We supply robots to companies that build reception counters, exhibition stands and small automatic cells. They need a two-armed robot on a fixed stand that can hold two things at once, hand a card across a counter and wave. A few leave us dressed as a host, with a cartoon head, ball hands and evening wear. The rest are sold bare and carry the customer's own tools.

The robot works indoors, eight hours a day, behind a guard. An elbow must be able to move aside while its hand stays put. No cable or hose may show on the arms, yet each hand needs eight signal wires and two 4 mm air lines. After a power cut or a service the robot must still know where its arms are. The customer's cabinet holds the motor amplifiers and the stop circuit. Some customers have a base with our bolt pattern, others a bare concrete floor.

Our shop turns, mills, cuts and bends sheet, and assembles. Suppliers nearby cast, forge, mould, print, weld, grind, coat, sew and make electronics.

| Target | Value |
|---|---|
| Volume | 100 a year |
| Load | 5 kg on each tool face |
| Reach, turning axis to tool face, 1.0 m above the floor | at least 850 mm |
| Half turn of the body, both hands loaded | 2 s at most |
| Repeatability at the tool face | ±0.1 mm |
| Height, dressed | 1,600 mm at most |
| Mass | 150 kg at most |
| Motor supply | 200 V |
| Base pattern | four M12 on a 240 mm square, two 8 mm pins |
| Tool face | Ø80; six M6 and two 6 mm pin holes on Ø63 |
| Standards | ISO 10218-1, IEC 60204-1 |
| Works cost, bare | €40,000 at most |

**Design reasoning**

## Fifteen axes and the pose that sizes them

Six axes place a hand, but they leave the elbow no choice. Moving it aside takes a seventh. Two arms and a turning waist make fifteen.

The hardest pose is an arm stretched level with 5 kg on the flange. The links are 270 and 270 mm long with offsets of 85 and 60, so shoulder to wrist is at most 283 + 277 = 560 mm. The tool face lies 145 further out, at 705 mm. The load alone asks 5 × 9.81 × 0.705 = 35 N m. I budget 15.5 kg of arm beyond the shoulder, centred 0.3 m out, which adds 46. Lift and swing therefore need about 80 N m.

## Getting a harness through seven joints

Solid-shaft motors would push the 15 mm bundle outside the 130 mm shoulder barrel. Its 360° of lift would then wind 410 mm of cable round the joint, in plain view. I put every axis on a hollow shaft instead. The free bores are 39, 24, 19 and 15 mm. At the shoulder the bundle fills (15.2/24)² = 40 % of its bore, so the cables can twist singly.

At each bending joint two half barrels meet on the arm's middle plane, with a cover on each outer face. The harness leaves the roll axis, crosses the joint through its bore and returns under the opposite cover.

The elbow's offsets add up to 145 mm. The folded forearm thus lies beside the upper arm, with 145 − 67 − 54 = 24 mm between their drums. On a common centreline they would collide.

## Building the actuator ourselves

Complete hollow actuators at an assumed €2,500 each would take €37,500 of the €40,000. I buy the strain wave gear with its crossed-roller bearing, the frameless motor, the brake and the bearings. We turn the frame, the shaft, the cap and the flange of the cable liner. One layout in four sizes serves all fifteen axes.

| Axis | Load's share, N m | Rated, N m |
|---|---|---|
| Lift, swing | 35 (80 with the arm) | 87 |
| Arm roll | 25 | 52 |
| Elbow | 21 | 52 |
| Forearm roll, wrist bend | 7 | 22 |
| Tool roll | 0, load on axis | 22 |

The gear limits the first three rows. On the wrist axes it is the 100 W motor. On the arm roll the links take most of what the load leaves. The crossed-roller bearings carry the tilting moments, and their ratings must be confirmed with the supplier.

The waist lifts nothing but must start quickly. Its 550 W at 3,000 rpm is 1.75 N m, or 1.75 × 101 × 0.69 = 122 N m at the output, less than the gear's 137. Two loaded, stretched arms come to about 25 kg m², and the motor's own spinning parts, seen through the gear, to about 10. The waist therefore reaches 180°/s in 35 × 3.14/122 = 0.9 s, and a half turn takes about 1.9 s.

Each axis has a spring-applied brake. At the lift it holds 2.5 × 101 = 250 N m, three times what arm and load ask. A magnet ring on the motor shaft and stock chips beside it give 4,096 steps a turn. That is 0.015 mm at full reach, and cheaper than fifteen optical encoders.

Frames are aluminium 6061, for weight and for shrinking in the bearings. Shafts are C45, with a hardened and ground track for the oil seal.

## Links as tubs with light lids

A shoulder link milled from solid starts as a block of 186 × 130 × 124 mm, about 8 kg, most of it chips. At 200 of each link a year, sand-cast A356-T6 wins, with cored rooms, 1.2° of draft and milled seats. Iron would overload the shoulder drives.

Each link is open under its cover, so the rim carries the bending. The shoulder link's wall is 12 mm and thins to 5 at the barrel's free end; its floor is 8.

The covers carry nothing. There are six kinds, 200 of each a year. Moulds at an assumed €20,000 each would add €100 to every cover in the first year. Printed PA12 needs none and allows deep screw pockets.

## A stand full of plugs

The pedestal is cast iron: a Ø171 column with an 11 mm wall, flaring toward the back and sides. A welded tube would need the flare, foot, panel rim and earth lugs added one by one. The arms tilt it with about 300 N m, which is only 1.4 MPa in the round column, so shape and casting decide the wall.

The base pattern is drilled straight into the foot. For bare concrete there is a 20 mm steel plate with four anchor holes. A leaning laser-cut panel at the back carries all connectors and closes the window through which the harness is tied.

The torso is a cored A356 casting. It leans forward and puts the shoulders 150 mm ahead of the waist, at 920 mm above the floor, which suits a 1.0 m counter.

## A host made of light things

Few robots are dressed, so nothing here earns an expensive tool. The head is a rotation-moulded PVC shell, 310 mm across and 3 thick: π × 0.31² × 0.003 × 1,400 = 1.3 kg. It is bonded in a printed neck that uses the lifting-eye threads. Printed ball hands cover a bought air gripper on the right and a blanking plate on the left. The clothes are bought.

## Wires, hoses and earth

Each axis has a motor, a brake and an encoder cable. At 200 V the largest arm motor draws 2.5 A, and up to three times that at its peak, through 0.2 mm² cores. IEC 60204-1 asks 0.75 mm² of moving multicore power cables unless their strength is secured otherwise. That proof and the cores' heat in the packed bores have to be worked out before release. A bow in the upper elbow, a spiral in the lower elbow and a coil in the hand take up the twist. Earth wires run from the panel to the torso and every link. Two lithium cells, each with its own fuse and diode, keep the turn counts, so one can be changed while the other holds them.

## Building outward from the floor

Actuators are finished on the bench. Plate, pedestal, waist, torso and then each arm follow, link by link. Output screws are reached through the cover openings and through driver's holes, which are then plugged. Each arm's harness is then drawn in from the pedestal, hand end first, and comes out the same way. Hands and covers follow. Grease ports let the gears be refilled in place.

## Check against the brief

- **Volume:** not shown. Sand castings, turned parts and printed covers suit 100 a year, but our shop's hours for 15 × 100 = 1,500 actuators have to be worked out.
- **Load:** to be tested. By estimate the stretched arm asks 80 of 87 N m, so that pose is for passing through, not for fast cycles. A load centred 140 mm beyond the tool face takes the rest.
- **Reach:** met, 286 + 700 = 986 mm at 1.0 m height.
- **Half turn:** to be tested; 1.9 s by estimate at the motor's rated torque.
- **Repeatability:** to be tested. The encoder sits before the gear and does not see its wind-up.
- **Height:** met with the arms down, 1,366 mm at the cap's stalk. An arm stretched straight up puts its tool face at 920 + 705 = 1,625 mm, and the ball hand reaches higher still; if the buyer counts raised hands, the controller must limit them.
- **Mass:** met, 132 kg as drawn, which leaves 18 for the parts still missing.
- **Supply, base pattern, tool face:** met as given: 200 V motors; four holes for M12 screws on a 240 mm square and two for 8 mm pins; Ø80 with six M6 and two 6 mm holes on Ø63.
- **Free elbow, hidden cables, hand lines:** met; each arm has seven axes, and eight cores and two 4 mm hoses run inside it to the hand.
- **Eight hours a day:** not shown. The life of gears, seals and harness and the motors' heat have to be worked out from the buyer's working cycle, then tested.
- **Position memory:** the two cells provide it while the encoders stay plugged in; after that, the marks on the joints give the zero again. Whether setting it by hand after such a service will do is to be asked of the buyer. The cells' life is to be tested.
- **Standards:** not met yet, and to be tested. No axis has a hard stop, so the guard and the controller's limits are part of the safety case. An overrunning arm could strike a fitter inside the guard. Lift and swing are therefore to have a safety-rated limit that cuts their motors through the cabinet's stop circuit: lift's 360° leave a fixed stop no room, and swing shares the same means. The encoders' stock chips are not safety-rated, so before release the second position reading that this limit needs has to be chosen. The waist needs a mechanical stop before release, and that need is missed. At full speed the stop must take ½ × 35 × 3.14² = 173 J, which over 5 mm of give is 35 kN, too much for a plain lug at the seam. A buffer, its seat and the travel that it costs have to be worked out.
- **Cost:** not costed. Own actuators, stock-chip encoders and printed covers serve it, but suppliers' prices and our hours have to be added up before release.

Weak spots remain. The dressed robot grips with its right hand only, so it cannot hold two things at once as a bare one with two tools can. Before release its left hand needs a gripper and a slotted ball as well, which only these few robots pay for. That need is missed. At home the left fingers would reach in among the right ones, and with the left wrist turned 24° to clear them, that hand would strike the pedestal at 25° of lift. A home pose and paths that keep two gripping hands clear of each other and of the stand have to be worked out. The harness bends tightly at the ends of travel and is a wear part. Hard starts with 5 kg swing the shoulder link by an estimated 55 MPa against a fatigue limit of 60, which needs a test. A break would drop the arm, and 60/55 = 1.1 is too little margin for a casting, so before release the link needs a thicker, heavier wall and must pass that test. That need is missed. A margin of 1.5 asks 12 × 1.5 × 55/60 = 16.5 mm of wall by proportion, 4.5 more than now, and the motor's frame leaves only 4 inside. The wall must grow outward too, so the place of the highest stress, the cover's outline and the clearance to the upper arm have to be worked out together. Tool roll at 350°/s turns its motor at 5,900 rpm, well above the speed at which it is rated; the other arm motors reach 3,400 to 3,900. The motors' supplier must confirm torque and heat at these speeds, or the axes must be slowed. The model does not yet have the waist's stop, the second position reading for lift and swing, the left hand's gripper and slotted ball, or the shoulder link's thicker wall.

design.py (build123d, millimetres) builds the pieces and their assembly, and ends with product, the parts list, where each made piece names the folder of its shop programs. Its other words: bodies: what moves as one, the first standing still; joins: how the copies of a body hold; joints: a tree, each at 0 in the pose drawn; couples: gears, screws, belts and cables; order: each copy with the way it comes from, and how far; show: about six seconds of the product at work; stands: false if it is held, hung or bolted down; mounted: what a wall, door or bench holds; yearly: how many are made in a year; spec: the ratings, loads, sizes and flows of such a product; drives: what moves each axis; tools: tool points with their payload; harnesses: wires and cables with their ends, holds and runs, cut to length. Part 1 of 4:

FILE: design.py
import math
from collections import defaultdict
from dataclasses import dataclass
from functools import cache

from build123d import *


# ---------------------------------------------------------------- axes
WAIST_Z, SHOULDER_UP, SHOULDER_AHEAD, SHOULDER_OUT = 730, 170, 150, 243
UPPER_ARM, UPPER_OFFSET, FOREARM, FOREARM_OFFSET, WRIST = 270, 85, 270, 60, 145
WAIST_RANGE, WAIST_SPEED = (-170, 170), 180
AXES = {  # range from home, degrees a second, actuator size
    "lift": ((-90, 270), 200, 25),
    "swing": ((-110, 110), 200, 25),
    "arm roll": ((-170, 170), 200, 20),
    "elbow": ((-90, 115), 200, 20),
    "forearm roll": ((-180, 180), 200, 17),
    "wrist bend": ((-110, 110), 230, 17),
    "tool roll": ((-180, 180), 350, 17),
}
# At home the upper arms point sideways and the elbows are square
POSE = {"right": (98, -55, -82, 25, 1, -25, 0), "left": (102, 59, 83, 33, 9, -34, -40)}
PAYLOAD_KG = 5

# ---------------------------------------------------------------- screws (ISO 4762, coarse threads)
PITCH = {2: 0.4, 2.5: 0.45, 3: 0.5, 4: 0.7, 5: 0.8, 6: 1, 8: 1.25, 12: 1.75}
HEAD = {2: 3.8, 2.5: 4.5, 3: 5.5, 4: 7, 5: 8.5, 6: 10, 8: 13, 12: 18}
KEY = {2: 1.5, 2.5: 2, 3: 2.5, 4: 3, 5: 4, 6: 5, 8: 6, 12: 10}
CLEAR = {2: 2.4, 2.5: 2.9, 3: 3.4, 4: 4.5, 5: 5.5, 6: 6.6, 8: 9, 12: 14}
WASHER, CAPTIVE_WASHER = {4: (9, 4.3, 0.5), 8: (16, 8.4, 1.6), 12: (24, 13, 2.5)}, {3: (6, 0.5), 4: (8, 0.8), 6: (11, 1.2)}
HEXAGON = {4: (7, 3.2), 5: (8, 3.5), 8: (13, 5.3)}  # the M4 nut and the bolts' heads
LENGTHS = (6, 8, 10, 12, 16, 18, 20, 25, 30, 35, 40, 45)
LEAD_IN, PILOT_PLAY, SEAT_PLAY, DOWEL_PLAY = 0.5, 0.04, 0.1, 0.02


# ---------------------------------------------------------------- hollow actuators
@dataclass(eq=False)
class Actuator:
    """Gear, motor, brake and encoder round one hollow shaft. z = 0 is the output face, and the rest lies below it."""

    size: int
    flange_d: float
    flange_t: float
    body_d: float
    ring_pcd: float
    ring_screw: float
    out_d: float
    out_pcd: float
    out_screw: float
    gear_d: float
    gear_l: float
    wave_l: float
    web_t: float
    shaft_d: float
    liner_d: float
    bearing: tuple  # number, outside, width, and the land between the two
    oil_seal: tuple  # outside and width of the thin-section seal on the shaft
    liner_seal: tuple  # bore, outside and width of that on the liner's sleeve
    snap_ring: tuple  # DIN 5417 light series: groove, thickness, radial width
    preload: int  # on the bearings, N: more than the wave generator's thrust at peak torque
    stator_d: float
    rotor_d: float
    stack_l: float
    brake_l: float
    magnet_d: float  # of the code disc
    small_screw: float
    watts: int
    amps: float
    gear_torque: tuple  # the gear's rated and repeated peak torque, N m
    torque: tuple
    brake_torque: float  # at the motor: three times what weight and payload ask
    pocket_play: float = 2  # round the gear, in the link that it drives
    dowel_angle: float = 180  # in the output

    def __post_init__(self):
        self.bearing_d, self.bearing_w, self.land_w = self.bearing[1:]
        self.seat_z = -(self.gear_l + self.flange_t)
        self.web_z = -(self.gear_l + self.web_t)
        self.hub_z = self.web_z - HUB_PROUD
        self.nose_z = self.hub_z + 2 * self.bearing_w + self.land_w
        self.collar_z = WAVE_Z - self.wave_l
        self.stack_z = self.hub_z - self.stack_l
        self.frame_z = self.stack_z - REAR_WINDING - 2
        self.brake_z = self.frame_z - self.brake_l
        self.rear_z = self.brake_z - CAP_L
        self.hub_d = self.bearing_d + 4
        self.pilot_d = self.out_d - PILOT_PLAY + SEAT_PLAY
        self.pocket_d = self.flange_d + self.pocket_play
        self.code_z = self.brake_z - 2
        self.board_z = self.brake_z - POST_L
        self.tail_z = self.board_z - 0.2
        self.floor_z = self.tail_z - 0.6
        self.flat_z = self.hub_z - 3
        self.hub_bore = self.shaft_d - CENTRING_PLAY - BEARING_PRESS
        self.shaft_bore = self.liner_d + 1
        self.seal_z = (self.hub_z + self.nose_z) / 2
        self.liner_bore = self.liner_d - 2 * LINER_WALL
        self.liner_end = self.rear_z + LINER_END_GAP
        self.liner_flange_d = self.gear_d + 4.5
        self.bush_d = self.liner_d + 2 * BUSH_WALL
        self.sleeve_d, self.wave_bore = self.liner_seal[:2]
        self.flange_ring, self.brim_ring = self.gear_d + 1, self.out_d + 3  # bores of the O-rings
        self.wave_pcd = self.wave_bore + 2 * self.small_screw + 2.5
        self.collar_d = self.wave_pcd + 2 * self.small_screw + 0.5
        self.cap_pcd = (self.body_d + self.stator_d) / 2
        self.lining_d = self.stator_d - 20
        self.lead_r = self.stator_d / 2 - MOTOR_LEAD[0] - 0.3
        self.board_x = self.magnet_d / 2 + SENSOR_GAP - SENSOR_X
        self.dowel = (self.out_screw, 2 * math.ceil(1.2 * self.out_screw))
        self.rim_shows = self.size == 17  # at the wrist, where it is painted
        self.gear_angles = range(30, 360, 30) if self.rim_shows else (90, 270)  # gear to frame


RATIO, WAVE_Z, TEETH_Z, RING_Z, BRIM_T, HUB_PROUD, SHAFT_COLLAR_T, WAVE_PILOT_L, WAVE_GRIP = 100, -3.5, -5.5, -8, 2, 6, 3, 2.5, 3.5
AIR_GAP, WINDING_GAP, STATOR_LEDGE, REAR_WINDING = 0.4, 1.6, 1, 3  # 200 V asks for 1.5 of air round the end windings
CAP_L, CAP_T, SPIGOT_L, PILOT_L, POST_L = 11, 1.5, 1, 1.5, 6
LINER_T, LINER_WALL, LINER_PLAY, LINER_END_GAP, BUSH_WALL, BUSH_PLAY, BUSH_PRESS = 2, 0.5, 0.03, 0.8, 1.5, 0.1, 0.08
SHAFT_RAMP, SLEEVE_RAMP = (1, 2), (0.7, 2.5)  # rise and length of the cones over which the seals' lips go on
CORD, CORD_GROOVE, CORD_STRETCH = 1, (1.5, 0.75), 0.2  # of all O-rings: 25 % squeeze, 70 % fill
BEARING_PRESS, CENTRING_PLAY, SEAL_PRESS, HUB_PLAY, GLUE_GAP = 0.01, 0.01, 0.1, 0.02, 0.06  # the front bearing's seat is ground to k5, the rest to g5
FLAT_DEPTH, CODE_HUB_L, PRELOAD_L, PRELOAD_FREE = 0.5, 4, 2, 3.5
MAGNET_T, LABYRINTH, LABYRINTH_GAP = 3.5, (8, 10, 1.5), 0.5  # the code disc's rim: its diameters over the shaft's, and its depth in the brake
MOTOR_LEAD, LEAD_ENTRY, MOTOR_SOCKET, SOCKET_EARS, SOCKET_PLAY = (1.5, 6), 3, (8, 12), (5, 16, 2), 0.1
BRAKE_SOCKET, ENCODER_SOCKET, ENCODER_PLUG, SOCKET_GASKET, NOTCH_PLAY, WINDOW_R = (5, 6), (2.9, 8), (6, 8), (9.6, 13, 3.5), 0.6, 1.6
SENSOR_X, SENSOR_GAP = 19.2, 2.2  # the angle sensor's middle, on the board and from the magnet's rim
SIZES = {  # the gears' outsides and bolt circles are those of the catalogue's hat-type units
    17: Actuator(17, flange_d=80, flange_t=5, body_d=60, ring_pcd=74, ring_screw=3, out_d=60, out_pcd=54, out_screw=3,
                 gear_d=43, gear_l=22, wave_l=6, web_t=3, shaft_d=20, liner_d=16, bearing=(6804, 32, 7, 4),
                 oil_seal=(26, 4), liner_seal=(18, 24, 3), snap_ring=(19.2, 1.2, 1.75), preload=100,
                 stator_d=51, rotor_d=36, stack_l=9, brake_l=11, magnet_d=34, small_screw=2,
                 watts=100, amps=0.9, gear_torque=(31, 70), torque=(22, 66), brake_torque=0.5, pocket_play=1, dowel_angle=202.5),
    20: Actuator(20, flange_d=90, flange_t=10, body_d=75, ring_pcd=83, ring_screw=3, out_d=72, out_pcd=62, out_screw=4,
                 gear_d=51, gear_l=27, wave_l=7, web_t=3, shaft_d=25, liner_d=20, bearing=(6805, 37, 7, 5),
                 oil_seal=(32, 4), liner_seal=(22, 28, 4), snap_ring=(24, 1.2, 1.75), preload=120,
                 stator_d=65, rotor_d=47, stack_l=16.5, brake_l=13, magnet_d=44, small_screw=2.5,
                 watts=250, amps=2, gear_torque=(52, 107), torque=(52, 107), brake_torque=1.5),
    25: Actuator(25, flange_d=110, flange_t=9, body_d=92, ring_pcd=102, ring_screw=4, out_d=88, out_pcd=77, out_screw=5,
                 gear_d=63, gear_l=31, wave_l=9, web_t=4, shaft_d=30, liner_d=25, bearing=(6806, 42, 7, 5),
                 oil_seal=(37, 4), liner_seal=(28, 35, 4), snap_ring=(29, 1.5, 2.3), preload=180,
                 stator_d=82, rotor_d=55, stack_l=17, brake_l=14, magnet_d=54, small_screw=2.5,
                 watts=400, amps=2.5, gear_torque=(87, 204), torque=(87, 204), brake_torque=2.5),
    32: Actuator(32, flange_d=142, flange_t=8, body_d=120, ring_pcd=132, ring_screw=5, out_d=114, out_pcd=100, out_screw=6,
                 gear_d=81, gear_l=38, wave_l=11, web_t=5, shaft_d=45, liner_d=40, bearing=(6809, 58, 7, 7),
                 oil_seal=(52, 4), liner_seal=(45, 52, 4), snap_ring=(43.8, 1.5, 2.3), preload=230,
                 stator_d=108, rotor_d=74, stack_l=23, brake_l=17, magnet_d=76, small_screw=3,
                 watts=550, amps=2.9, gear_torque=(137, 333), torque=(137, 333), brake_torque=4),
}
RING_ANGLES = range(15, 360, 30)  # through gear and frame into the link
SEAT_DOWEL_ANGLE = 0
OUT_ANGLES = (45, 90, 135, 225, 270, 315)
WAVE_ANGLES = (0, 120, 240)
CAP_ANGLES = (90, 210, 330)
MOTOR_SOCKET_ANGLE, BRAKE_SOCKET_ANGLE = 180, 135
GREASE_ANGLES = (67.5, 157.5, 247.5, 337.5)  # ports in the output's face; the link closes the two that it has no drilling for
GREASE_PORT, GREASE_PORT_Z, PORT_RING, PORT_RING_SEAT = 2, -4.4, 4.2, 4.6
STATOR_SCREW, STATOR_SCREW_ANGLE, STATOR_DIMPLE = (3, 5), 270, 1
BOARD_R, BOARD_W, BOARD_ARC, BOARD_T, BOARD_PLAY, BOARD_SOCKET_X = 18.5, 13, 140, 1, 0.5, 19.5
BOARD_HOLES = ((16.8, 14.2), (16.8, -14.2))


# ---------------------------------------------------------------- links
@dataclass(eq=False)
class Adapter:
    """A ring that carries a roll actuator on a wider drum; it sits in the drum as an actuator would."""

    flange_d: float
    flange_t: float
    body_d: float
    ring_pcd: float
    ring_screw: float
    seat_z: float
    dowel: tuple


@dataclass(eq=False)
class Link:
    """A half barrel on a bending axis (z), joined by a covered beam to a drum on a rolling axis (along x).

    A link that is `rolled` hangs on the roll actuator's output and seats the bend actuator; the others the other way round.
    """

    name: str
    rolled: bool
    side: int  # the side of the arm's middle plane on which barrel and cover lie
    bend: Actuator
    roll: Actuator
    axis_y: float
    out_x: float  # the roll actuator's output face
    plan: tuple  # circles (x, y, r) round which the cover's outline is taut
    face: float
    crown: float
    ridge: tuple  # the cover's crest runs from the bending axis to here
    screws: tuple
    collar: tuple  # (x, r) from the seam inward
    drum: tuple  # (x, off the axis, r) from the collar to the drum's end
    hollow: tuple  # (x, r) inside the drum
    bracket: tuple  # x, y, height and heading of the cable bracket
    skew: float = 0  # of the bend actuator's hole pattern from the bracket's heading
    blend: float = 0  # fillet between beam and drum
    cove: tuple = ()  # y, half length and radius of the blend between the drum's end and the split face
    access_x: float = 0  # the driver's holes in the barrel's wall end here
    bung_x: float = 0  # those in a flat-ended drum are stopped here; a cone has flush plugs
    wall: float = 5
    floor: float = 5
    core: dict = None  # circles that replace the plan's in the core, by their number, so that the wall varies in thickness
    gear_wall: float = 5  # between the pocket over the gear and the cable room
    web_face: float = 0  # diameter of the web's machined back, where it also carries bracket and earth screw
    earth: tuple = ()  # x, y and heading of the earth lug, level with the cable bracket
    mark: tuple = ()  # x and height of the pad with the zeroing keyway
    zero: tuple = ()  # angles of the match marks on barrel and drum, which meet their partners at home
    ports: tuple = ()  # radius and angle about the driving gear of its grease inlet and outlet
    nipple: bool = False  # the inlet stands out
    pocket: bool = False  # the outer output screws lie open behind the collar
    adapter: Adapter = None

    def __post_init__(self):
        self.seated, self.driving = (self.bend, self.roll) if self.rolled else (self.adapter or self.roll, self.bend)
        self.web_t = self.driving.out_screw + 3
        self.out_z = (SPLIT + self.bend.seat_z) * (self.side if self.rolled else -self.side)
        self.pass_d = POCKET_PASS_D if self.pocket else self.driving.gear_d - 4 if self.rolled else self.driving.shaft_d + 6
        self.seam_x = self.collar[0][0]


SPLIT, RIM, DRAFT, CORE_R, BOSS_R = 1, 2, 1.2, 3, 4.5
COVER_T, COVER_LUG, COVER_SCREW, SCALLOP_D = 2.5, 3, 4, 10
CROWN = ((0, 0), (0.03, 0.32), (0.13, 0.6), (0.3, 0.8), (0.52, 0.92), (0.74, 0.98), (0.95, 1))  # parts of the way in and up
EAVES = ((0, 0), (0.6, 0.2), (2.4, 0.4), (5, 0.58), (8, 0.8), (11, 1.05))
COVE = ((0, 1), (0.25, 0.52), (0.55, 0.2), (1, 0.02))  # parts of the way out and up
ROOF_RISE, FACET_EAVES, FACE_REACH = 9, 0.45, 8
MARK_PAD, MARK_SLOT = (28, 12), (21, 5, 2)
MATCH_MARK = (3, 6, 1)  # cutter, length, depth
GREASE_PLUG, GREASE_THREAD, GREASE_SINK, GREASE_MOUTH, GREASE_WAY, GREASE_Z, GREASE_OUTLET, DRILL_POINT = (6, 5), 9, 3, 11, 3.2, 3, (GREASE_PORT, 3.2), 0.3
GREASE_NIPPLE = (7, 3, 8)  # across flats, height of the hexagon, length of the thread
POCKET_W, POCKET_R, POCKET_FLOOR, POCKET_RIB, POCKET_PASS_D = 14, 4, 15.5, (24, 23), 36
ACCESS_START, ACCESS_PLUG_L, ACCESS_PLAY, BUNG_L, BUNG_SQUEEZE = 4, 8, 0.3, 4, 0.5
FOREARM_ADAPTER, ADAPTER_SPIGOT = Adapter(flange_d=104, flange_t=10, body_d=84, ring_pcd=96, ring_screw=3, seat_z=-39, dowel=(3, 8)), 2
LINKS = (
    Link("Shoulder", True, 1, SIZES[25], SIZES[25], axis_y=0, out_x=-119.5,
         plan=((0, 0, 62), (-54, 77, -30), (-88, 35, 15), (-88, -35, 15), (-54, -77, -30)), face=56, crown=82, ridge=(-66, 0),
         screws=((48, 31), (48, -31), (-4, 57), (-4, -57), (-58, 42), (-58, -42), (-97, 38), (-97, -38)),
         collar=((-121, 62), (-108, 62), (-106, 60), (-104.5, 50)), drum=((-119, 0, 60), (-106, 0, 55), (-94, 0, 44), (-82, 0, 30)),
         hollow=((-109, 30), (-96, 30), (-88, 23)), bracket=(-72, 0, 17, 0), blend=5, cove=(0, 28, 10), access_x=36,
         wall=12, floor=8, core={0: (7, 0, 62)}, earth=(-72, -15, -90), zero=(90, 90), ports=((63, 157.5), (63, 337.5))),
    Link("Upper arm", False, -1, SIZES[25], SIZES[20], axis_y=0, out_x=177,
         plan=((0, 0, 62), (47, -177, -120), (87, -44, 15), (87, 44, 15), (47, 177, -120)), face=63, crown=80, ridge=(46, 0),
         screws=((-57, 0), (-7, 57), (-7, -57), (65, 53), (65, -53), (96, 39), (96, -39)),
         collar=((150, 64), (141, 64), (140, 66), (136, 66), (133, 64)),
         drum=((135, 0, 63.5), (118, 0, 61), (102, 0, 58), (89, 0, 52), (79, 0, 41), (72, 0, 28), (69, 0, 16)),
         hollow=((128, 39.5), (128, 52), (111, 51), (103, 41), (87, 40), (80, 33), (76, 24), (74, 14)), bracket=(36, 0, 47, 0), blend=10,
         web_face=94, earth=(-27, 13, 60), zero=(90, 180), ports=((66.5, 270), (66.5, 90))),
    Link("Upper elbow", True, -1, SIZES[20], SIZES[20], axis_y=UPPER_OFFSET, out_x=-93,
         plan=((0, 0, 53), (62, 128, -85), (-44, 110, 19), (-3, 25, 60)), core={2: (-47, 111, 16)}, face=58, crown=77, ridge=(-38, 88),
         screws=((-52, 121), (-58, 41), (-39, -28), (34, -34), (26, 40), (-15, 81)),
         collar=((-118, 66), (-117, 67), (-102, 67), (-98, 65)),
         drum=((-100, 0, 64.5), (-86, 4, 63), (-73, 7, 60), (-64, 9, 57), (-60, 9, 51)),
         hollow=((-84, 51), (-72, 45), (-66, 40)), bracket=(-32, 50, 24, -55), blend=8, access_x=-36, bung_x=-64, mark=(-98, 69),
         cove=(86, 40, 12), wall=7, earth=(-39, 82, 100), zero=(225, 90), ports=((63, 180), (67.5, 337.5))),
    Link("Lower elbow", False, 1, SIZES[20], SIZES[17], axis_y=FOREARM_OFFSET, out_x=154,
         plan=((0, 0, 53), (82, -22, -30), (52, 22, 20), (52, 86, 20), (-8, 8, 46)), face=56, crown=76, ridge=(42, 58),
         screws=((-38, -30), (-31, 41), (18, 79), (64, 14), (33, -35)),
         collar=((115, 52), (114, 54), (108, 54), (105, 53)),
         drum=((107, 0, 52.5), (90, 0, 52), (74, 1, 51), (65, 2, 49), (61, 2, 43)),
         hollow=((104, 39), (102, 44), (75, 44), (66, 36)), bracket=(-12, -28, 43, 160), skew=-115, blend=10, mark=(94, 55),
         cove=(62, 40, 10), web_face=78, earth=(22, 22, -135), zero=(315,), ports=((57, 267), (56.5, 157.5)), adapter=FOREARM_ADAPTER),
    Link("Forearm", True, 1, SIZES[17], SIZES[17], axis_y=0, out_x=-116,
         plan=((0, 0, 40), (-36, 41, -12), (-103, 22, 7), (-103, -22, 7), (-36, -41, -12)), face=54, crown=70, ridge=(-84, 0),
         screws=((-104.5, 23.5), (-104.5, -23.5), (-48, 25), (-48, -25), (-6, 35), (-6, -35), (35.5, 0)),
         collar=((-141, 52), (-140, 53), (-108, 53), (-104, 50)), drum=((-106, 0, 48), (-92, 0, 43), (-76, 0, 32), (-62, 0, 22), (-54, 0, 16)),
         hollow=((-108, 14), (-82, 14), (-74, 10)), bracket=(-62, 0, 12, 0), blend=10, access_x=24, mark=(-126, 54),
         cove=(0, 15, 9), earth=(-62, -14, 180), zero=(90,), ports=((54.5, 180), (54.5, 360)), pocket=True),
    Link("Wrist", False, -1, SIZES[17], SIZES[17], axis_y=0, out_x=134,  # beyond its seat, the rims of frame and gear are the wrist's skin
         plan=((0, 0, 41), (36, -75, -40), (67, -28, 7), (67, 28, 7), (36, 75, -40)), face=43, crown=60, ridge=(44, 0),
         screws=((-36.5, 0), (13, 34), (13, -34), (68, 29), (68, -29)),
         collar=((107, 40.5), (106, 41.5), (101, 41.5), (100, 40.8), (99, 41.5), (94, 41.5), (93, 41)),
         drum=((104, 0, 40.6), (88, 0, 40.6), (74, 0, 40.6), (62, 0, 39.5), (53, 0, 34), (48, 0, 25), (46, 0, 15)),
         hollow=((97, 32), (97, 35), (64, 34), (56, 28), (51, 14)), bracket=(24, 0, 32, 0), blend=8, mark=(78, 44),
         gear_wall=3, web_face=61, earth=(-18.5, 8, 60), zero=(90,), ports=((45, 90), (43.5, 247.5)), nipple=True),
)
BRACKET, BRACKET_OFF, BRACKET_TOE, TIE_H, TIE_SLOT, TIE_SLOT_Z = (10, 1.5, 21), 6, 4.5, 17, (5, 4), 11.5

# ---------------------------------------------------------------- pedestal
PLATE, PLATE_R, ANCHOR_D, ANCHORS = (304, 400, 20), 10, 22, (250, 350)
FOOT, FOOT_T, FOOT_R, FOOT_Y, BOLT_SQUARE = 280, 22, 18, 45, 240
FOOT_DOWELS, FOOT_DOWEL_L = ((-130, 105), (130, -15)), 12
COLUMN_D, FLARE_Z, FLARE_TOP_R = 171, 520, 75
COLUMN_WALL, WAIST_SINK, WAIST_LAND = 11, 18, 20
ZERO_LUG, ZERO_LUG_Z, ZERO_LUG_D, ZERO_KEY_L = (64, 38), -6, 190, 12  # across the waist's seam
FOOT_PAD, FOOT_RELIEF, FOOT_HOLE_D, INNER_FLOOR = 62, 4, 70, 17
FLARE = ((0, 19.5, 104), (30, 20.5, 104), (72, 149, 30), (0, 151, 30), (-72, 149, 30), (-30, 20.5, 104))  # the column's outline on the foot
PANEL, PANEL_R, PANEL_LEAN, PANEL_AT, WINDOW = (156, 214, 3), 22, 11, (162, 140), (132, 186, 10)
PANEL_SCREWS = tuple((x * s, y) for x, y in ((46, 100), (72, 32), (72, -34), (46, -100)) for s in (1, -1))
POWER_SOCKET, SIGNAL_SOCKET = (46, 30), (14, 34)  # the shells
POWER_BLOCK, POWER_FLANGE, POWER_FLANGE_Y, SIGNAL_FLANGE, SOCKET_FLANGE_T, INSERT_SCREWS = (56, 41), (76, 46), -1.5, (24, 52), 3, (50, 30)
SOCKET_SCREWS = {POWER_SOCKET: ((34, 15), (-34, 15), (34, -20), (-34, -20)), SIGNAL_SOCKET: ((0, 22), (0, -22))}
CODING_PIN, CODING_THREAD, CODING_ROW = (4, 16), 3, (-12, -4, 4, 12)  # a plug's hood has one hole, for the pin of its own socket
CODING_HOLES = {POWER_SOCKET: [(x, 17.4) for x in CODING_ROW], SIGNAL_SOCKET: [(9.4, y) for y in CODING_ROW]}
POWER_AT = {"right": (0, -8), "left": (0, -66)}
SIGNAL_AT = {"right": (54, -8), "left": (-54, -8), "waist motor": (54, -66), "waist encoder": (-54, -66)}
USER_AT = {"right": (-11, 42), "left": (-11, 70)}
AIR_AT = {"right": ((17, 42), (45, 42)), "left": ((17, 70), (45, 70))}
BATTERY_BOARD, BATTERY_BOARD_R, BATTERY_AT, BATTERY_HOLES, STANDOFF = (44, 76, 1.6), 2, (-42, 51), ((0, 34), (0, -34)), (4.2, 8)
CELLS, CELL_PEGS, CELL_PEG_D = ((12.4, 27.6), (-12.4, 27.6)), ((6, -2.75), (-6, -49.25)), 2.65  # plus pins and pegs of two Keystone 2460 holders
EARTH_STUD, LUG_T = (4, 10), 0.8
EARTH_STUDS = {"right": (10, 23), "left": (12, -38.5), "waist": (40, -38.5), "strap": (-8, -38.5)}  # behind the panel
EARTH_EAR, EARTH_EAR_R, EARTH_EAR_Z, EARTH_EAR_T = (-58, -37), 8, -8, 8  # in the window, for the strap to the panel
TERMINAL_AT, TERMINAL_Z, TERMINAL_FLAT, TERMINAL_SCREW = (95, -130), -6, 14, (6, 12)  # the installer's earth on the foot's rear edge, from the panel's face
BULKHEAD, INLET_H, PIPE_THREAD = (14, 1), 15, (16.66, 1.337, 8)  # R 3/8: diameter, pitch, length
SUPPORT, SUPPORT_Y, SUPPORT_TOE, SUPPORT_SCREWS = (84, 3, 265), -11, 40, ((25, -30), (-25, -30))  # the strip behind the window that the harnesses are tied to
SUPPORT_LANES, SUPPORT_TIES, SUPPORT_SLOT, SUPPORT_BRIDGE, SUPPORT_SCREW = {"right": -10, "left": 10, "waist": 31}, (220, 250), (4, 8), 6, 5
HANGER, HANGER_AT, HANGER_HOLES, HANGER_TIE = (22, 1.5, 108), (17, 36), ((5, 0), (-5, 0)), 97  # on the waist actuator's cap, for its leads
DIAMOND_LAND, DIAMOND_COLLAR = 2.5, (12, 3)  # of the second foot dowel

# ---------------------------------------------------------------- torso, from the waist face
TORSO_BASE = ((COLUMN_D / 2, SPLIT), (COLUMN_D / 2, 35), (81, 41), (72, 45), (70, 50), (70, 190))
TORSO_BARREL = ((0, 82), (100, 80), (106, 75), (107, 67), (120.5, 66))  # x and r
TORSO_BLEND = 8
CHEST, CHEST_AT = ((0, 70), (62, 68.6), (74, 61)), (-15, -4)  # the swell on the front of the barrel: x and r, and its axis from the barrel's
TORSO_WALL, TORSO_WEB, TORSO_PASS_D, WAIST_PORTS = 7, 10, 70, ((86.5, 157.5), (86.5, 337.5))
NECK_SLOPE, NECK_Z, NECK_W, NECK_DEPTH, HATCH_RISE = 37, 127, 132, 119, 3
HATCH = ((-27, 0, 55), (64, -41, 14), (20, 0, 60), (64, 41, 14))
HATCH_SCREWS = ((-77, 0), (-30, 50), (-30, -50), (25, 50), (25, -50), (73, 34), (73, -34))
HATCH_RIM, HATCH_H, HATCH_THREAD = 10, 13, 7
TORSO_BAR, BAR_FLAT = (48, -78, 16), (40, -73)  # along the slope, under the hatch, diameter; width and level of its flat for the cable brackets
TOP_PAD, TOP_Z, EYE_PITCH, EYE_THREAD = (160, 76), 260, 132, 13.5

# ---------------------------------------------------------------- hands, from the face of the tool flange
FLANGE_D, FLANGE_T, FLANGE_PCD, FLANGE_PASS, FLANGE_SINK = 80, 11, 63, 13, 5
TOOL_THREAD = 8
TOOL_ANGLES, TOOL_PIN_ANGLES = (30, 90, 150, 210, 270, 330), (0, 180)
FLANGE_TURN, FLANGE_PLUG = -30, 6  # of the gear's output under the tool's holes, and thread of its grease plugs
RING_D, RING_SKIRT, RING_T, RING_SEAM, RING_MARK = 89, 9, 2, (-3.5, 0.5, 0.5), 90
ADAPTER_T, STAND_D, STAND_L, STAND_GAP, STAND_BORE, STAND_MOUTH = 10, 46, 40, 22, 13, 2
HAND_TIE_R, HAND_TIE_ANGLE = 27, 60  # the cable bracket at the end of the tool lines' coil
CUFF_D, CUFF_SCREW_Z, CUFF_ANGLES, BALL_D, BALL_Z, BALL_T = 79, 6.5, (15, 135, 255), 102, 62, 2.5
GRIPPER, GRIPPER_R, GRIPPER_SCREWS, GRIPPER_GRIP, JAW_PIVOT = (42, 26, 50), 4, ((16, 0), (-16, 0)), 24, (11, 42)
PORTS, PORT_L, HOSE_D, BLANK_T, TOOL_SOCKET, TOOL_SOCKET_AT = ((4.5, -1), (-4.5, -1)), 6, 4, 8, (13, 4.4, 6), (0, -9)
NIPPLE, NIPPLE_THREAD, NIPPLE_L, AIR_WAY = (7, 3), (5, 3), 8, 1.8  # hexagon and M5 stem of a barbed hose nipple
JAW_OPEN, JAW_TRAVEL, JAW_SHUT = 15, 20, 18  # the pads meet before the piston's stroke ends, so they hold a card
JAW_L, JAW_SIDES, FINGER_W = 41, (-5.5, 3.5), 10
FINGER_SCREWS = (30, 37)
FINGER = ((3.5, 26), (7.5, 26), (7.5, 74), (2, 74), (2, 62), (4.5, 60), (4.5, 56), (-1, 51), (-1, 43), (3.5, 43))
PAD, PAD_Z, FINGER_SLOT = (10, 9), 68, (74, 14)

# ---------------------------------------------------------------- head and dress, from the floor
HEAD_D, HEAD_T, HEAD_Z = 310, 3, 1188
NECK_D, NECK_FOOT_D, NECK_FOOT_T, NECK_T, NECK_SPIGOT = 144, 100, 7, 4, 14
EYE_D, EYE_H, STUD_D = 25, 10, 8
EYE_AT, NOSE_AT = (19, 5), (0, -10)  # degrees round and up
SMILE_UP, SMILE_R, SMILE_ARC, SMILE_W, SMILE_T = -26, 38, 100, 7, 3
BERET = (((-2, 2), 41, 9), ((48, 2), 21, 6))  # lean to the side and back, half angle, thickness
STALKS = ((25, 40), (36, 20))  # lean and length
DRESS = (  # z, half width, front y, back y, front and back corner radii
    (470, 152, -150, 114, 125, 125),
    (530, 158, -164, 111, 125, 130),
    (590, 159, -179, 108, 120, 135),
    (650, 154, -196, 106, 108, 135),
    (720, 151, -215, 104, 90, 132),
    (790, 148, -233, 100, 64, 128),
    (850, 146, -241, 84, 42, 120),
    (900, 147, -243, 52, 30, 110),
    (945, 150, -243, 8, 28, 95),
    (980, 149, -241, -32, 32, 80),
    (1004, 140, -234, -58, 42, 70),
    (1019, 118, -224, -74, 52, 62),
    (1027, 90, -216, -82, 58, 60),
    (1031, 64, -210, -88, 56, 56),
)
WAISTCOAT_T, SHIRT_IN, SHIRT_T, SHIRT_HEM, ARMHOLE_D = 2, 3, 1.5, 660, 166
NECKLINE = ((0, 807), (23, 826), (46, 861), (62, 908), (71, 950), (76, 990), (84, 1040))
HEM = ((0, 531), (28, 486), (65, 514), (98, 540), (138, 566), (170, 604))
BUTTONS, BUTTON_D, BUTTONHOLE, PRESS_STUD = (790, 740, 682, 623, 564), 14, (14, 1.5), (713, 5)
POCKET_FLAP = (64, 132, 644, 677)
COLLAR_T, COLLAR_TOP, BOW_Z, BAND_W = 3, 1050, 1003, 15
BOW = ((4, 12, 7), (14, 22, 10), (30, 38, 13), (45, 46, 12), (53, 47, 5))  # x, height, thickness
BOW_Y, BOW_LEAN, BAND_Z, BAND_DIP, BACK_HEM = -240, 20, 1030, 9, 590
COLLAR_NOTCH, WINGS_W = (50, 1028), 112
PLEATS, PLEAT_PITCH, PLEAT_Z = 7, 18, (790, 985)


# ================================================================ features
def turned(profile, plane=Plane.XY):
    """A solid of revolution about the plane's z, from (r, z) corners."""
    with BuildPart() as part:
        with BuildSketch(Plane(plane.origin, x_dir=plane.x_dir, z_dir=-plane.y_dir)):
            with BuildLine():
                Polyline(*profile, close=True)
            make_face()
        revolve(axis=Axis(plane.origin, plane.z_dir))
    return part.part


def tube(outside, inside, z0, z1, plane=Plane.XY):
    return turned([(inside / 2, z0), (outside / 2, z0), (outside / 2, z1), (inside / 2, z1)], plane)


def dome(r, plane):
    """A shallow crown that gives a cast end face its draft."""
    with BuildPart() as part:
        with BuildSketch(Plane(plane.origin, x_dir=plane.x_dir, z_dir=-plane.y_dir)):
            with BuildLine():
                Polyline((0, r / 20), (0, -1), (r - 0.2, -1), (r - 0.2, -0.02))
                TangentArc((0, r / 20), (r - 0.2, -0.02), tangent=(1, 0))
            make_face()
        revolve(axis=Axis(plane.origin, plane.z_dir))
    return part.part


def polar(pcd, angles):
    return [(pcd / 2 * math.cos(math.radians(a)), pcd / 2 * math.sin(math.radians(a))) for a in angles]


def spots(points, z=0, plane=Plane.XY):
    """Places on a face, each with its z pointing out of the material."""
    return [plane.location * Pos(x, y, z) for x, y in points]


def under(points, z=0, plane=Plane.XY):
    return [place * Rot(180, 0, 0) for place in spots(points, z, plane)]


def sideways(points):
    """Places on upright faces, from x, y, z and heading."""
    return [Pos(x, y, z) * Rot(0, 0, heading) * Rot(0, 90, 0) for x, y, z, heading in points]


def pilot_depth(d, depth):
    return depth + 3 * PITCH[d]


def drill(places, d, depth):
    add([tube(d, 0, -depth, 0).moved(place) for place in places], mode=Mode.SUBTRACT)


def tap(places, d, depth):
    """Blind threads at their major diameter, with the tap drill's hole below them."""
    r, end = (d - PITCH[d]) / 2, -pilot_depth(d, depth)
    hole = turned([(0, 0), (d / 2, 0), (d / 2, -depth), (r, -depth), (r, end), (0, end - 0.36 * r)])
    add([hole.moved(place) for place in places], mode=Mode.SUBTRACT)


def cut_key_socket(key, top, depth):
    add(Solid.extrude(Face(Wire.make_polygon([(x, y, top) for x, y in polar(key / math.cos(math.pi / 6), range(0, 360, 60))])), (0, 0, -depth)), mode=Mode.SUBTRACT)


def outline(circles, grow=0, z=0):
    """The wire that lies taut round circles (x, y, r), anticlockwise; a negative r is a hollow."""
    normals = [math.atan2(b[1] - a[1], b[0] - a[0]) - math.acos((a[2] - b[2]) / math.dist(a[:2], b[:2])) for a, b in zip(circles, circles[1:] + circles[:1])]
    arcs = []
    for (x, y, r), start, end in zip(circles, normals[-1:] + normals, normals):
        sweep = (end - start) % math.copysign(math.tau, r)
        arcs.append([Vector(x + (r + grow) * math.cos(start + f * sweep), y + (r + grow) * math.sin(start + f * sweep), z) for f in (0, 0.5, 1)])
    return Wire([e for a, b in zip(arcs, arcs[1:] + arcs[:1]) for e in (Edge.make_three_point_arc(*a), Edge.make_line(a[2], b[0]))])


def rounded(width, height, r, y=0):
    return tuple((i * (width / 2 - r), y + j * (height / 2 - r), r) for i, j in ((1, -1), (1, 1), (-1, 1), (-1, -1)))


def lean(height):
    return abs(height) * math.tan(math.radians(DRAFT))


def prism(circles, z0, z1, grow=0, drafted=True):
    """An outline drawn from z0 to z1, where it has its size; it widens toward z0 by the draft."""
    face = Face(outline(circles, grow + drafted * lean(z1 - z0), z0))
    face = face if face.normal_at().Z * (z1 - z0) > 0 else -face
    return Solid.extrude_taper(face, (0, 0, z1 - z0), DRAFT) if drafted else Solid.extrude(face, (0, 0, z1 - z0))


def slab(z0, z1, plane=Plane.XY):
    return Solid.make_box(2000, 2000, abs(z1 - z0), Plane(plane.location * Pos(-1000, -1000, min(z0, z1))))


def thread_depth(d):
    return 2 * d + 1


def seat_profile(a, sink, land):
    """What is bored out for an actuator's body, and for its flange where that is sunk."""
    r, z, mouth = a.body_d / 2, a.seat_z, a.flange_d / 2 + 0.5
    flange = [(mouth, z), (mouth, z + sink), (0, z + sink)] if sink else [(0, z)]
    return [(0, z - land), (r, z - land), (r, z - LEAD_IN), (r + LEAD_IN, z), *flange]


def seat_dowel(a, plane=Plane.XY):
    return spots(polar(a.ring_pcd, [SEAT_DOWEL_ANGLE]), a.seat_z, plane)


def dowel_hole(a):
    """Diameter and depth of the slip fit in a seat."""
    return a.dowel[0] + DOWEL_PLAY, a.dowel[1] / 2 + 1


def seat(a, plane, sink, land):
    add(turned(seat_profile(a, sink, land), plane), mode=Mode.SUBTRACT)
    tap(spots(polar(a.ring_pcd, RING_ANGLES), a.seat_z, plane), a.ring_screw, thread_depth(a.ring_screw))
    drill(seat_dowel(a, plane), *dowel_hole(a))


def grease_ways(a, plane, ports):
    """For each port its mouth, the length of its drilling through the web, and the place where that opens on a port of the gear's output."""
    ways = []
    for r, angle in ports:
        port = polar(a.out_pcd, [min(GREASE_ANGLES, key=lambda at: abs(at - angle))])
        mouth, end = (place.position for place in spots(polar(2 * r, [angle]) + port, GREASE_Z, plane))
        ways.append((Plane(mouth, x_dir=plane.z_dir, z_dir=mouth - end).location, (mouth - end).length, under(port, 0, plane)[0]))
    return ways


def cut_grease_ways(ways):
    for mouth, length, outlet in ways:
        tap([mouth], GREASE_PLUG[0], GREASE_THREAD)
        add(turned([(0, 2), (GREASE_MOUTH / 2 + 2, 2), (0, -GREASE_MOUTH / 2)]).moved(mouth), mode=Mode.SUBTRACT)
        for place, (d, depth) in ((mouth, (GREASE_WAY, length)), (outlet, GREASE_OUTLET)):
            add(turned([(0, 0), (d / 2, 0), (d / 2, -depth), (0, -depth - DRILL_POINT * d)]).moved(place), mode=Mode.SUBTRACT)


def match_mark(plane, r, angle):
    """The cutter's place for a mark in a rim of this radius."""
    return spots(polar(2 * (r - MATCH_MARK[2]) + MATCH_MARK[0], [angle]), 0, plane)[0]


def head_circle(a):
    """Diameter of the face on which the output screws' heads bear."""
    return a.out_pcd + HEAD[a.out_screw] + 1


def socket(a, plane, depth, web, pass_d):
    """The pocket over an actuator's gear, the pilot for its output, the cable way and the holes in the web."""
    r, pocket, back = a.pilot_d / 2, a.pocket_d / 2, web + groove_width(a)
    gear = [(pocket, -PILOT_L), (pocket, -depth), (0, -depth)] if depth > PILOT_L else [(0, -PILOT_L)]
    add(turned([(0, back), (pass_d / 2, back), (pass_d / 2, 0), (r, 0), (r, LEAD_IN - PILOT_L), (r + LEAD_IN, -PILOT_L), *gear], plane), mode=Mode.SUBTRACT)
    drill(spots(polar(a.out_pcd, OUT_ANGLES), web, plane), CLEAR[a.out_screw], web)
    drill(spots(polar(a.out_pcd, [a.dowel_angle]), web, plane), a.out_screw + DOWEL_PLAY, web)


# ================================================================ links
def roll_plane(link, x=None):
    """The roll actuator's output face, or the same plane at x."""
    return Plane((link.out_x if x is None else x, link.axis_y, 0), x_dir=(0, 1, 0), z_dir=(1, 0, 0))


def bend_plane(link):
    """The bend actuator's output face. Its sockets lie beside the harness, and its output's screws beside the cable bracket."""
    (x, y), = polar(2, [link.bracket[3] + link.skew + 90 * link.rolled])
    return Plane((0, 0, link.out_z), x_dir=(x, y, 0), z_dir=(0, 0, -link.side if link.rolled else link.side))


def cover_spots(link, height):
    return (spots if link.side > 0 else under)(link.screws, link.side * height)


def bracket_place(link):
    x, y, height, heading = link.bracket
    return Pos(x, y, link.side * height) * Rot(0, 0, heading) * Rot(90 - 90 * link.side, 0, 0)


def earth_place(link):
    x, y, heading = link.earth
    return Pos(x, y, link.side * link.bracket[2]) * Rot(0, 0, heading) * Rot(90 - 90 * link.side, 0, 0)


def link_grease(link):
    return grease_ways(link.driving, roll_plane(link) if link.rolled else bend_plane(link), link.ports)


def link_marks(link):
    """The match marks on the barrel's split and on the drum's seam."""
    barrel_angle, *drum_angles = link.zero
    marks = [match_mark(Plane.XY.offset(link.side * SPLIT), link.plan[0][2] + RIM + lean(link.face), barrel_angle) * Rot(90 + 90 * link.side, 0, 0)]
    return marks + [match_mark(roll_plane(link, link.seam_x), link.collar[0][1], angle) * Rot(180 * link.rolled, 0, 0) for angle in drum_angles]


def seat_land(a):
    return pilot_depth(a.ring_screw, thread_depth(a.ring_screw)) + 2.5


def seat_sink(link):
    return 0 if link.rolled else link.seam_x - link.out_x - link.seated.seat_z


def socket_depth(link):
    return link.out_x - link.seam_x if link.rolled else abs(link.out_z) - SPLIT


def head_seats(link):
    """The cut on the web's back: the places that it is carried out to from the axis, and its diameter."""
    a, cutter = link.driving, link.pass_d - 1
    return (polar(head_circle(a) - cutter, OUT_ANGLES[:3]), cutter) if link.pocket else ([], link.web_face or head_circle(a))


def groove_width(a):
    return a.out_screw + 2


def cove(link):
    """It is deepest in the middle, and runs out at both ends."""
    (y, half, r), (end, _, end_r), way_out = link.cove, link.drum[-1], -math.copysign(1, link.seam_x)
    with BuildPart() as part:
        for out, up in COVE:
            with BuildSketch(Plane((end + way_out * (out * (r + end_r / 20) - 0.5), y, link.side * SPLIT), x_dir=(0, 0, link.side), z_dir=(1, 0, 0))):
                Ellipse(up * r, half)
        loft()
    return part.part & slab(link.side * 2 * SPLIT, -link.side * 2 * r)


@cache
def link_skin(link, stock=0):
    """The outside of a link as cast, with this much stock on the cover's face."""
    s, tall = link.side, link.face + 14
    beam = prism(link.plan, s * SPLIT, s * tall, RIM - lean(14))
    with BuildPart() as drum:
        for x, off, r in link.drum:
            with BuildSketch(Plane((x, link.axis_y + off, 0), x_dir=(0, 0, -s), z_dir=(1, 0, 0))):
                Circle(r)
        loft()
    axis = Plane((0, link.axis_y, 0), x_dir=(0, 0, -s), z_dir=(1, 0, 0))
    near, far = (drum.part & slab(s * SPLIT, z) for z in (s * tall, -s * tall))
    with BuildPart() as skin:
        add(beam)
        add(near)
        fillet([e for e in new_edges(beam, near, combined=skin.part) if s * (e @ 0.5).Z > SPLIT + 0.01], link.blend)
        add(far)
        add(dome(link.drum[-1][2], Plane((link.drum[-1][0], link.axis_y + link.drum[-1][1], 0), x_dir=(0, 0, -s), z_dir=(-link.seam_x, 0, 0))))
        if link.cove:
            add(cove(link))
        add(turned([(0, link.seam_x), *((r, x) for x, r in link.collar), (0, link.collar[-1][0])], axis))
        add(prism(link.plan, s * (link.face + stock), s * (tall + 1), FACE_REACH, False), mode=Mode.SUBTRACT)
        if link.mark:
            x, top = link.mark
            half = (MARK_PAD[0] - MARK_PAD[1]) / 2
            add(prism(tuple((x + dx, link.axis_y, MARK_PAD[1] / 2) for dx in (-half, half)), top - 12, top))
    return skin.part


@cache
def link_room(link, past=1, stock=0):
    """The cored room of a link, which runs out past the cover's face."""
    s, a, bracket = link.side, link.driving, link.bracket
    top, axis = link.face + past, roll_plane(link, 0)
    plan = tuple((link.core or {}).get(k, circle) for k, circle in enumerate(link.plan))
    with BuildPart() as room:
        add(prism(plan, s * (SPLIT + link.floor), s * top, RIM - link.wall - lean(past)))
        fillet(room.edges().group_by(Axis.Z)[min(s, 0)], CORE_R)
        for at in map(Vector, link.screws):
            root = at + (outline(link.plan).closest_points(at)[0] - at).normalized() * 2 * BOSS_R
            add(prism(((at.X, at.Y, BOSS_R), (root.X, root.Y, BOSS_R + 1.5)), s * (top + 1), 0, -lean(link.face)), mode=Mode.SUBTRACT)
        if link.rolled:
            r, high = link.bend.flange_d / 2 + 6, SPLIT + seat_land(link.bend)
        else:
            r, high = a.pocket_d / 2 + link.gear_wall, abs(link.out_z) + link.web_t + 1.5
        add(turned([(0, 0), (r + lean(high), 0), (r, s * (high - 3)), (r - 3, s * high), (0, s * high)]), mode=Mode.SUBTRACT)
        add(turned([(0, link.hollow[0][0]), *((r, x) for x, r in link.hollow), (0, link.hollow[-1][0])], axis))
        if link.rolled:
            x = link.out_x + link.web_t + 2
            beam_x = min(cx - cr for cx, _, cr in link.plan if cr > 0)
            add(tube(head_circle(a) + 2, 0, x, beam_x + 13, axis) & slab(s * (SPLIT + link.floor), s * top))
            for at in polar(a.out_pcd, OUT_ANGLES[:3]) * link.pocket:  # the narrow beam's bosses give way to the driver
                add(tube(access_d(link), 0, x + 1, 0, Plane(axis.location * Pos(*at))))
            pad = s * (bracket[2] + stock)
            for at in (bracket, link.earth):
                add(turned([(0, -s * 20), (9, -s * 20), (8, pad), (0, pad)], Plane(at[:2])), mode=Mode.SUBTRACT)
    return room.part


def access_spots(link):
    """Where the holes for a 200 mm driver to the output screws start, and how deep each is: three through the barrel's wall, then three into the drum."""
    a, groove, holes = link.roll, link.out_x + link.web_t + groove_width(link.roll), []
    for y, z in polar(a.out_pcd, OUT_ANGLES[:: link.side]):
        start = link.plan[0][2] + 2 * RIM if z * link.side > 0 else link.drum[-1][0] + ACCESS_START
        end = link.access_x if z * link.side > 0 else groove - 1
        holes.append((roll_plane(link, start).location * Pos(y, z), start - end))
    return holes


def access_d(link):
    return HEAD[link.roll.out_screw] + 1


def make_access_plug(link, k):
    """Closes a driver's hole flush with the casting. It is set in silicone, and is renewed when the link has been off."""
    place, depth = access_spots(link)[k]
    with BuildPart() as part:
        add(tube(access_d(link) - ACCESS_PLAY, 0, -depth - ACCESS_PLUG_L, 0))
        add(link_skin(link).moved(place.inverse()), mode=Mode.INTERSECT)
        face = min(v.Z for v in part.faces().sort_by(Axis.Z)[-1].outer_wire().positions([n / 24 for n in range(24)]))
        split(bisect_by=Plane.XY.offset(round(face) - ACCESS_PLUG_L))
    return part.part


def make_bung(d):
    """Rubber push-in plug for a driver's hole in a drum."""
    with BuildPart() as part:
        add(tube(d + BUNG_SQUEEZE, 0, 0, BUNG_L))
        chamfer(part.edges().sort_by(Axis.Z)[0], LEAD_IN)
        drill([Pos(0, 0, BUNG_L)], d - 2.5, BUNG_L - 1.2)
    return part.part


def pocket_x(link):
    return link.out_x + link.web_t


def cut_pocket(link):
    """Across the drum, with a rib left over the cable way."""
    (rib_w, rib_top), r = POCKET_RIB, link.collar[1][1]
    for floor, length, middles in ((rib_top, 3 * r, [0]), (POCKET_FLOOR, r, [(rib_w + r) / 2, -(rib_w + r) / 2])):
        for y in middles:
            add(prism(rounded(POCKET_W, length, POCKET_R, y), -link.side * floor, -link.side * (r + 1), drafted=False).moved(Pos(pocket_x(link) + POCKET_W / 2)), mode=Mode.SUBTRACT)

def make_link(link):
    a = link.driving
    seated, driven = (bend_plane(link), roll_plane(link))[:: 1 if link.rolled else -1]
    with BuildPart() as part:
        add(link_skin(link))
        add(link_room(link), mode=Mode.SUBTRACT)
        seat(link.seated, seated, seat_sink(link), seat_land(link.seated) + 2)
        socket(a, driven, socket_depth(link), link.web_t, link.pass_d)
        centres, d = head_seats(link)
        with BuildSketch(driven.offset(link.web_t)):
            Circle(d / 2)
            for at in map(Vector, centres):
                SlotCenterPoint(at / 2, at, d)
        extrude(amount=groove_width(a), mode=Mode.SUBTRACT)
        if link.rolled:
            for place, depth in access_spots(link):
                drill([place], access_d(link), depth)
        if link.pocket:
            cut_pocket(link)
        tap(cover_spots(link, link.face), COVER_SCREW, thread_depth(COVER_SCREW))
        if link.rolled:
            tap([bracket_place(link), earth_place(link)], 3, 6)
        else:
            drill([bracket_place(link), earth_place(link)], 3, link.web_t)
        if link.mark:
            with BuildSketch(Plane((link.mark[0], link.axis_y, link.mark[1]))):
                SlotOverall(*MARK_SLOT[:2])
            extrude(amount=-MARK_SLOT[2], mode=Mode.SUBTRACT)
        drill(link_marks(link), *MATCH_MARK[:2])
        cut_grease_ways(link_grease(link))
    return part.part


def forearm_adapter_outside():
    """From the actuator's seat over the rim for the screws, whose heads show in the forearm's seam, to the spigot."""
    b, a = FOREARM_ADAPTER, SIZES[17]
    boss, rim, spigot, top, end = a.flange_d / 2, b.flange_d / 2, (b.body_d - SEAT_PLAY) / 2, b.seat_z + b.flange_t, b.seat_z - ADAPTER_SPIGOT
    return [(boss, a.seat_z), (boss, top), (rim - LEAD_IN, top), (rim, top - LEAD_IN), (rim, b.seat_z), (spigot, b.seat_z), (spigot, end + LEAD_IN), (spigot - LEAD_IN, end)]


def make_forearm_adapter():
    b, a, outside = FOREARM_ADAPTER, SIZES[17], forearm_adapter_outside()
    with BuildPart() as part:
        add(turned([(0, a.seat_z), *outside, (0, outside[-1][1])]))
        seat(a, Plane.XY, 0, a.seat_z - outside[-1][1])
        drill(under(polar(b.ring_pcd, RING_ANGLES), b.seat_z), CLEAR[b.ring_screw], b.flange_t)
        drill(under(polar(b.ring_pcd, [SEAT_DOWEL_ANGLE]), b.seat_z), b.dowel[0] - DOWEL_PLAY, b.flange_t)
    return part.part


def pillow(plan, ridge, z, height, grow):
    """A smooth crown over an outline: upright at the rim, and level along the ridge."""
    crest, sections = Vector(ridge), []
    for inward, up in CROWN:
        circles = []
        for x, y, r in plan:
            goal = crest * min(max(Vector(x, y).dot(crest) / crest.dot(crest), 0), 1)
            circles.append((x + (goal.X - x) * inward, y + (goal.Y - y) * inward, (r + grow) * (1 - inward)))
        sections.append(outline(circles, z=z + up * height))
    return Solid.make_loft(sections)


def faceted(plan, ridge, z, height, grow):
    """A smooth crown with one flat hip, from the ridge's end down to the rim."""
    run, fall = plan[2][0] + plan[2][2] + grow - ridge[0], (1 - FACET_EAVES) * height
    with BuildPart() as roof:
        add(pillow(plan, ridge, z, height, grow))
        add(slab(0, 20, Plane((*ridge, z + height), z_dir=(abs(fall), 0, math.copysign(run, height)))), mode=Mode.SUBTRACT)
    return roof.part


def hipped(plan, ridge, z, height, grow):
    """A rounded rim under a shallow roof, whose facets meet in a ridge and two hips."""
    s, top = math.copysign(1, height), z + height
    half, end = plan[0][2], plan[2][0] + plan[2][2]
    with BuildPart() as roof:
        for level, y, x in ((top - 2 * s * ROOF_RISE, 2 * half, 2 * end - ridge[0]), (top, 0.4, ridge[0])):
            with BuildSketch(Plane.XY.offset(level)):
                with BuildLine():
                    Polyline((0, -y), (x, -y), (x, y), (0, y))
                    ThreePointArc((0, y), (-y, 0), (0, -y))
                make_face()
        loft(ruled=True)
        add(Solid.make_loft([outline(plan, grow - inset, z + up * height) for inset, up in EAVES]), mode=Mode.INTERSECT)
    return roof.part


def make_shell(plan, ridge, z, height, screws, shape=pillow):
    """A cover with a scallop and a lug at each screw."""
    s = math.copysign(1, height)
    r = SCALLOP_D / 2
    boss = turned([(0, z - s * 2), (r + COVER_T, z - s * 2), (r + COVER_T + 4, z + height), (0, z + height)])
    scallop = turned([(0, z + s * COVER_LUG), (r, z + s * COVER_LUG), (r + 4, z + height), (0, z + height)])
    with BuildPart() as room:
        add(shape(plan, ridge, z - s * 0.2, height - s * (COVER_T - 0.2), -COVER_T))
        add([boss.moved(place) for place in spots(screws)], mode=Mode.SUBTRACT)
    with BuildPart() as part:
        add(shape(plan, ridge, z, height, 0))
        add(room.part, mode=Mode.SUBTRACT)
        add([scallop.moved(place) for place in spots(screws)], mode=Mode.SUBTRACT)
        drill(spots(screws, z + COVER_LUG + 1), CLEAR[COVER_SCREW], 2 * COVER_LUG + 2)
    return part.part


def make_cover(link):
    shape = {"Upper arm": hipped, "Wrist": faceted}.get(link.name, pillow)
    return make_shell(link.plan, link.ridge, link.side * link.face, link.side * (link.crown - link.face), link.screws, shape)


def make_angle(size, toe, off, holes, hole_d, slots, slot):
    """A bent strip: its foot reaches from y = -toe to the upright at y = off, which has slots for cable ties."""
    w, t, h = size
    with BuildPart() as part:
        with BuildSketch(Plane.YZ) as section:
            Polygon((-toe, 0), (off + t, 0), (off + t, h), (off, h), (off, t), (-toe, t), align=None)
            fillet(section.vertices().sort_by_distance((off, t))[0], t)
            fillet(section.vertices().sort_by_distance((off + t, 0))[0], 2 * t)
        extrude(amount=w / 2, both=True)
        with Locations(*((x, off, z) for x, z in slots)):
            Box(slot[0], 4 * t, slot[1], mode=Mode.SUBTRACT)
        drill(spots(holes, t), hole_d, t)
    return part.part


def make_cable_bracket():
    return make_angle(BRACKET, BRACKET_TOE, BRACKET_OFF, [(0, 0)], CLEAR[3], [(0, TIE_SLOT_Z)], TIE_SLOT)


# ================================================================ pedestal
BOLTS = [(x * BOLT_SQUARE / 2, FOOT_Y + y * BOLT_SQUARE / 2) for x in (-1, 1) for y in (-1, 1)]
ANCHOR_HOLES = [(x * ANCHORS[0] / 2, FOOT_Y + y * ANCHORS[1] / 2) for x in (-1, 1) for y in (-1, 1)]
WAIST_OUT = -WAIST_SINK - SIZES[32].seat_z
WAIST_PLANE = Plane((0, 0, WAIST_Z + WAIST_OUT), x_dir=(0, -1, 0))
PANEL_PLANE = Plane((0, *PANEL_AT), x_dir=(-1, 0, 0), z_dir=(0, *polar(2, [PANEL_LEAN])[0]))
EARTH_EAR_SPOT, TERMINAL_SPOT = spots([EARTH_EAR], EARTH_EAR_Z, PANEL_PLANE) + spots([TERMINAL_AT], TERMINAL_Z, PANEL_PLANE)


def make_mounting_plate():
    with BuildPart() as part:
        with BuildSketch():
            with Locations((0, FOOT_Y)):
                RectangleRounded(*PLATE[:2], PLATE_R)
        extrude(amount=PLATE[2])
        drill(spots(BOLTS, PLATE[2]), 12, PLATE[2])
        drill(spots(FOOT_DOWELS, PLATE[2]), 8 - DOWEL_PLAY, PLATE[2])
        drill(spots(ANCHOR_HOLES, PLATE[2]), ANCHOR_D, PLATE[2])
    return part.part


def column(inset, z0, z1):
    """The round column and the flare that grows out of it, this far inside their faces."""
    top = tuple((x / 20, y / 20, FLARE_TOP_R + r / 20) for x, y, r in FLARE)
    with BuildPart() as part:
        add(tube(COLUMN_D - 2 * inset, 0, z0, z1, Plane((0, 0, 0), x_dir=(0, 1, 0))))
        add(Solid.make_loft([outline(FLARE, -inset, INNER_FLOOR), outline(top, -inset, FLARE_Z)], ruled=True))
    return part.part


def zero_lug(seam, z0, z1):
    """The part between two levels of the lug on the front of the waist's seam."""
    with BuildPart() as part:
        with BuildSketch(Plane.XZ.offset(COLUMN_D / 2 - 6)):
            with Locations((0, seam + ZERO_LUG_Z)):
                SlotOverall(*ZERO_LUG, rotation=90)
        extrude(amount=ZERO_LUG_D - COLUMN_D)
        add(tube(ZERO_LUG_D, 0, z0, z1), mode=Mode.INTERSECT)
    return part.part


def cut_zero_keyway(seam):
    add(tube(MARK_SLOT[1], 0, -ZERO_KEY_L, ZERO_KEY_L, Plane((0, -ZERO_LUG_D / 2, seam), x_dir=(0, -1, 0))), mode=Mode.SUBTRACT)


def panel_boss(height):
    w, top, low = PANEL[0] / 2 + 2 - PANEL_R, PANEL[1] / 2 + 2 - PANEL_R, -PANEL[1]
    rim = tuple((x, y, PANEL_R) for x, y in ((w, low), (w, top), (0, top + lean(w)), (-w, top), (-w, low)))
    return prism(rim, -50, height, drafted=False).moved(PANEL_PLANE.location)


def pedestal_skin(stock=0):
    """The outside of the pedestal as cast, with this much stock on its feet, top and panel face."""
    foot = rounded(FOOT - 1, FOOT - 1, FOOT_R, FOOT_Y)
    with BuildPart() as part:
        add(prism(foot, FOOT_RELIEF, FOOT_T))
        pad = prism(rounded(FOOT_PAD, FOOT_PAD, FOOT_R - 1), FOOT_RELIEF, -stock)
        with Locations((0, FOOT_Y)), GridLocations(FOOT - FOOT_PAD - 2, FOOT - FOOT_PAD - 2, 2, 2):
            add(pad)
        add(column(0, FOOT_RELIEF, WAIST_Z + stock))
        add(zero_lug(WAIST_Z, FLARE_Z, WAIST_Z + stock))
        add(panel_boss(stock) & prism(foot, FOOT_T - 1, FLARE_Z, -1 - lean(FLARE_Z)))
    return part.part


def earth_ear(stock):
    (x, y), r = EARTH_EAR, EARTH_EAR_R
    return prism(((x, y, r), (x - 2 * r, y, r + 0.5)), EARTH_EAR_Z - EARTH_EAR_T, EARTH_EAR_Z + stock, drafted=False).moved(PANEL_PLANE.location)


def pedestal_room(stock=0):
    """The cored room, with this much stock on the earth ear."""
    top = WAIST_Z - WAIST_SINK - WAIST_LAND
    with BuildPart() as part:
        add(column(COLUMN_WALL, INNER_FLOOR, top - 10))
        add(turned([(0, top - 11), (COLUMN_D / 2 - COLUMN_WALL - 1, top - 11), (SIZES[32].body_d / 2 + 2, top), (0, top)]))
        add(prism(rounded(*WINDOW), -60, 4, drafted=False).moved(PANEL_PLANE.location))
        add(earth_ear(stock), mode=Mode.SUBTRACT)
    return part.part
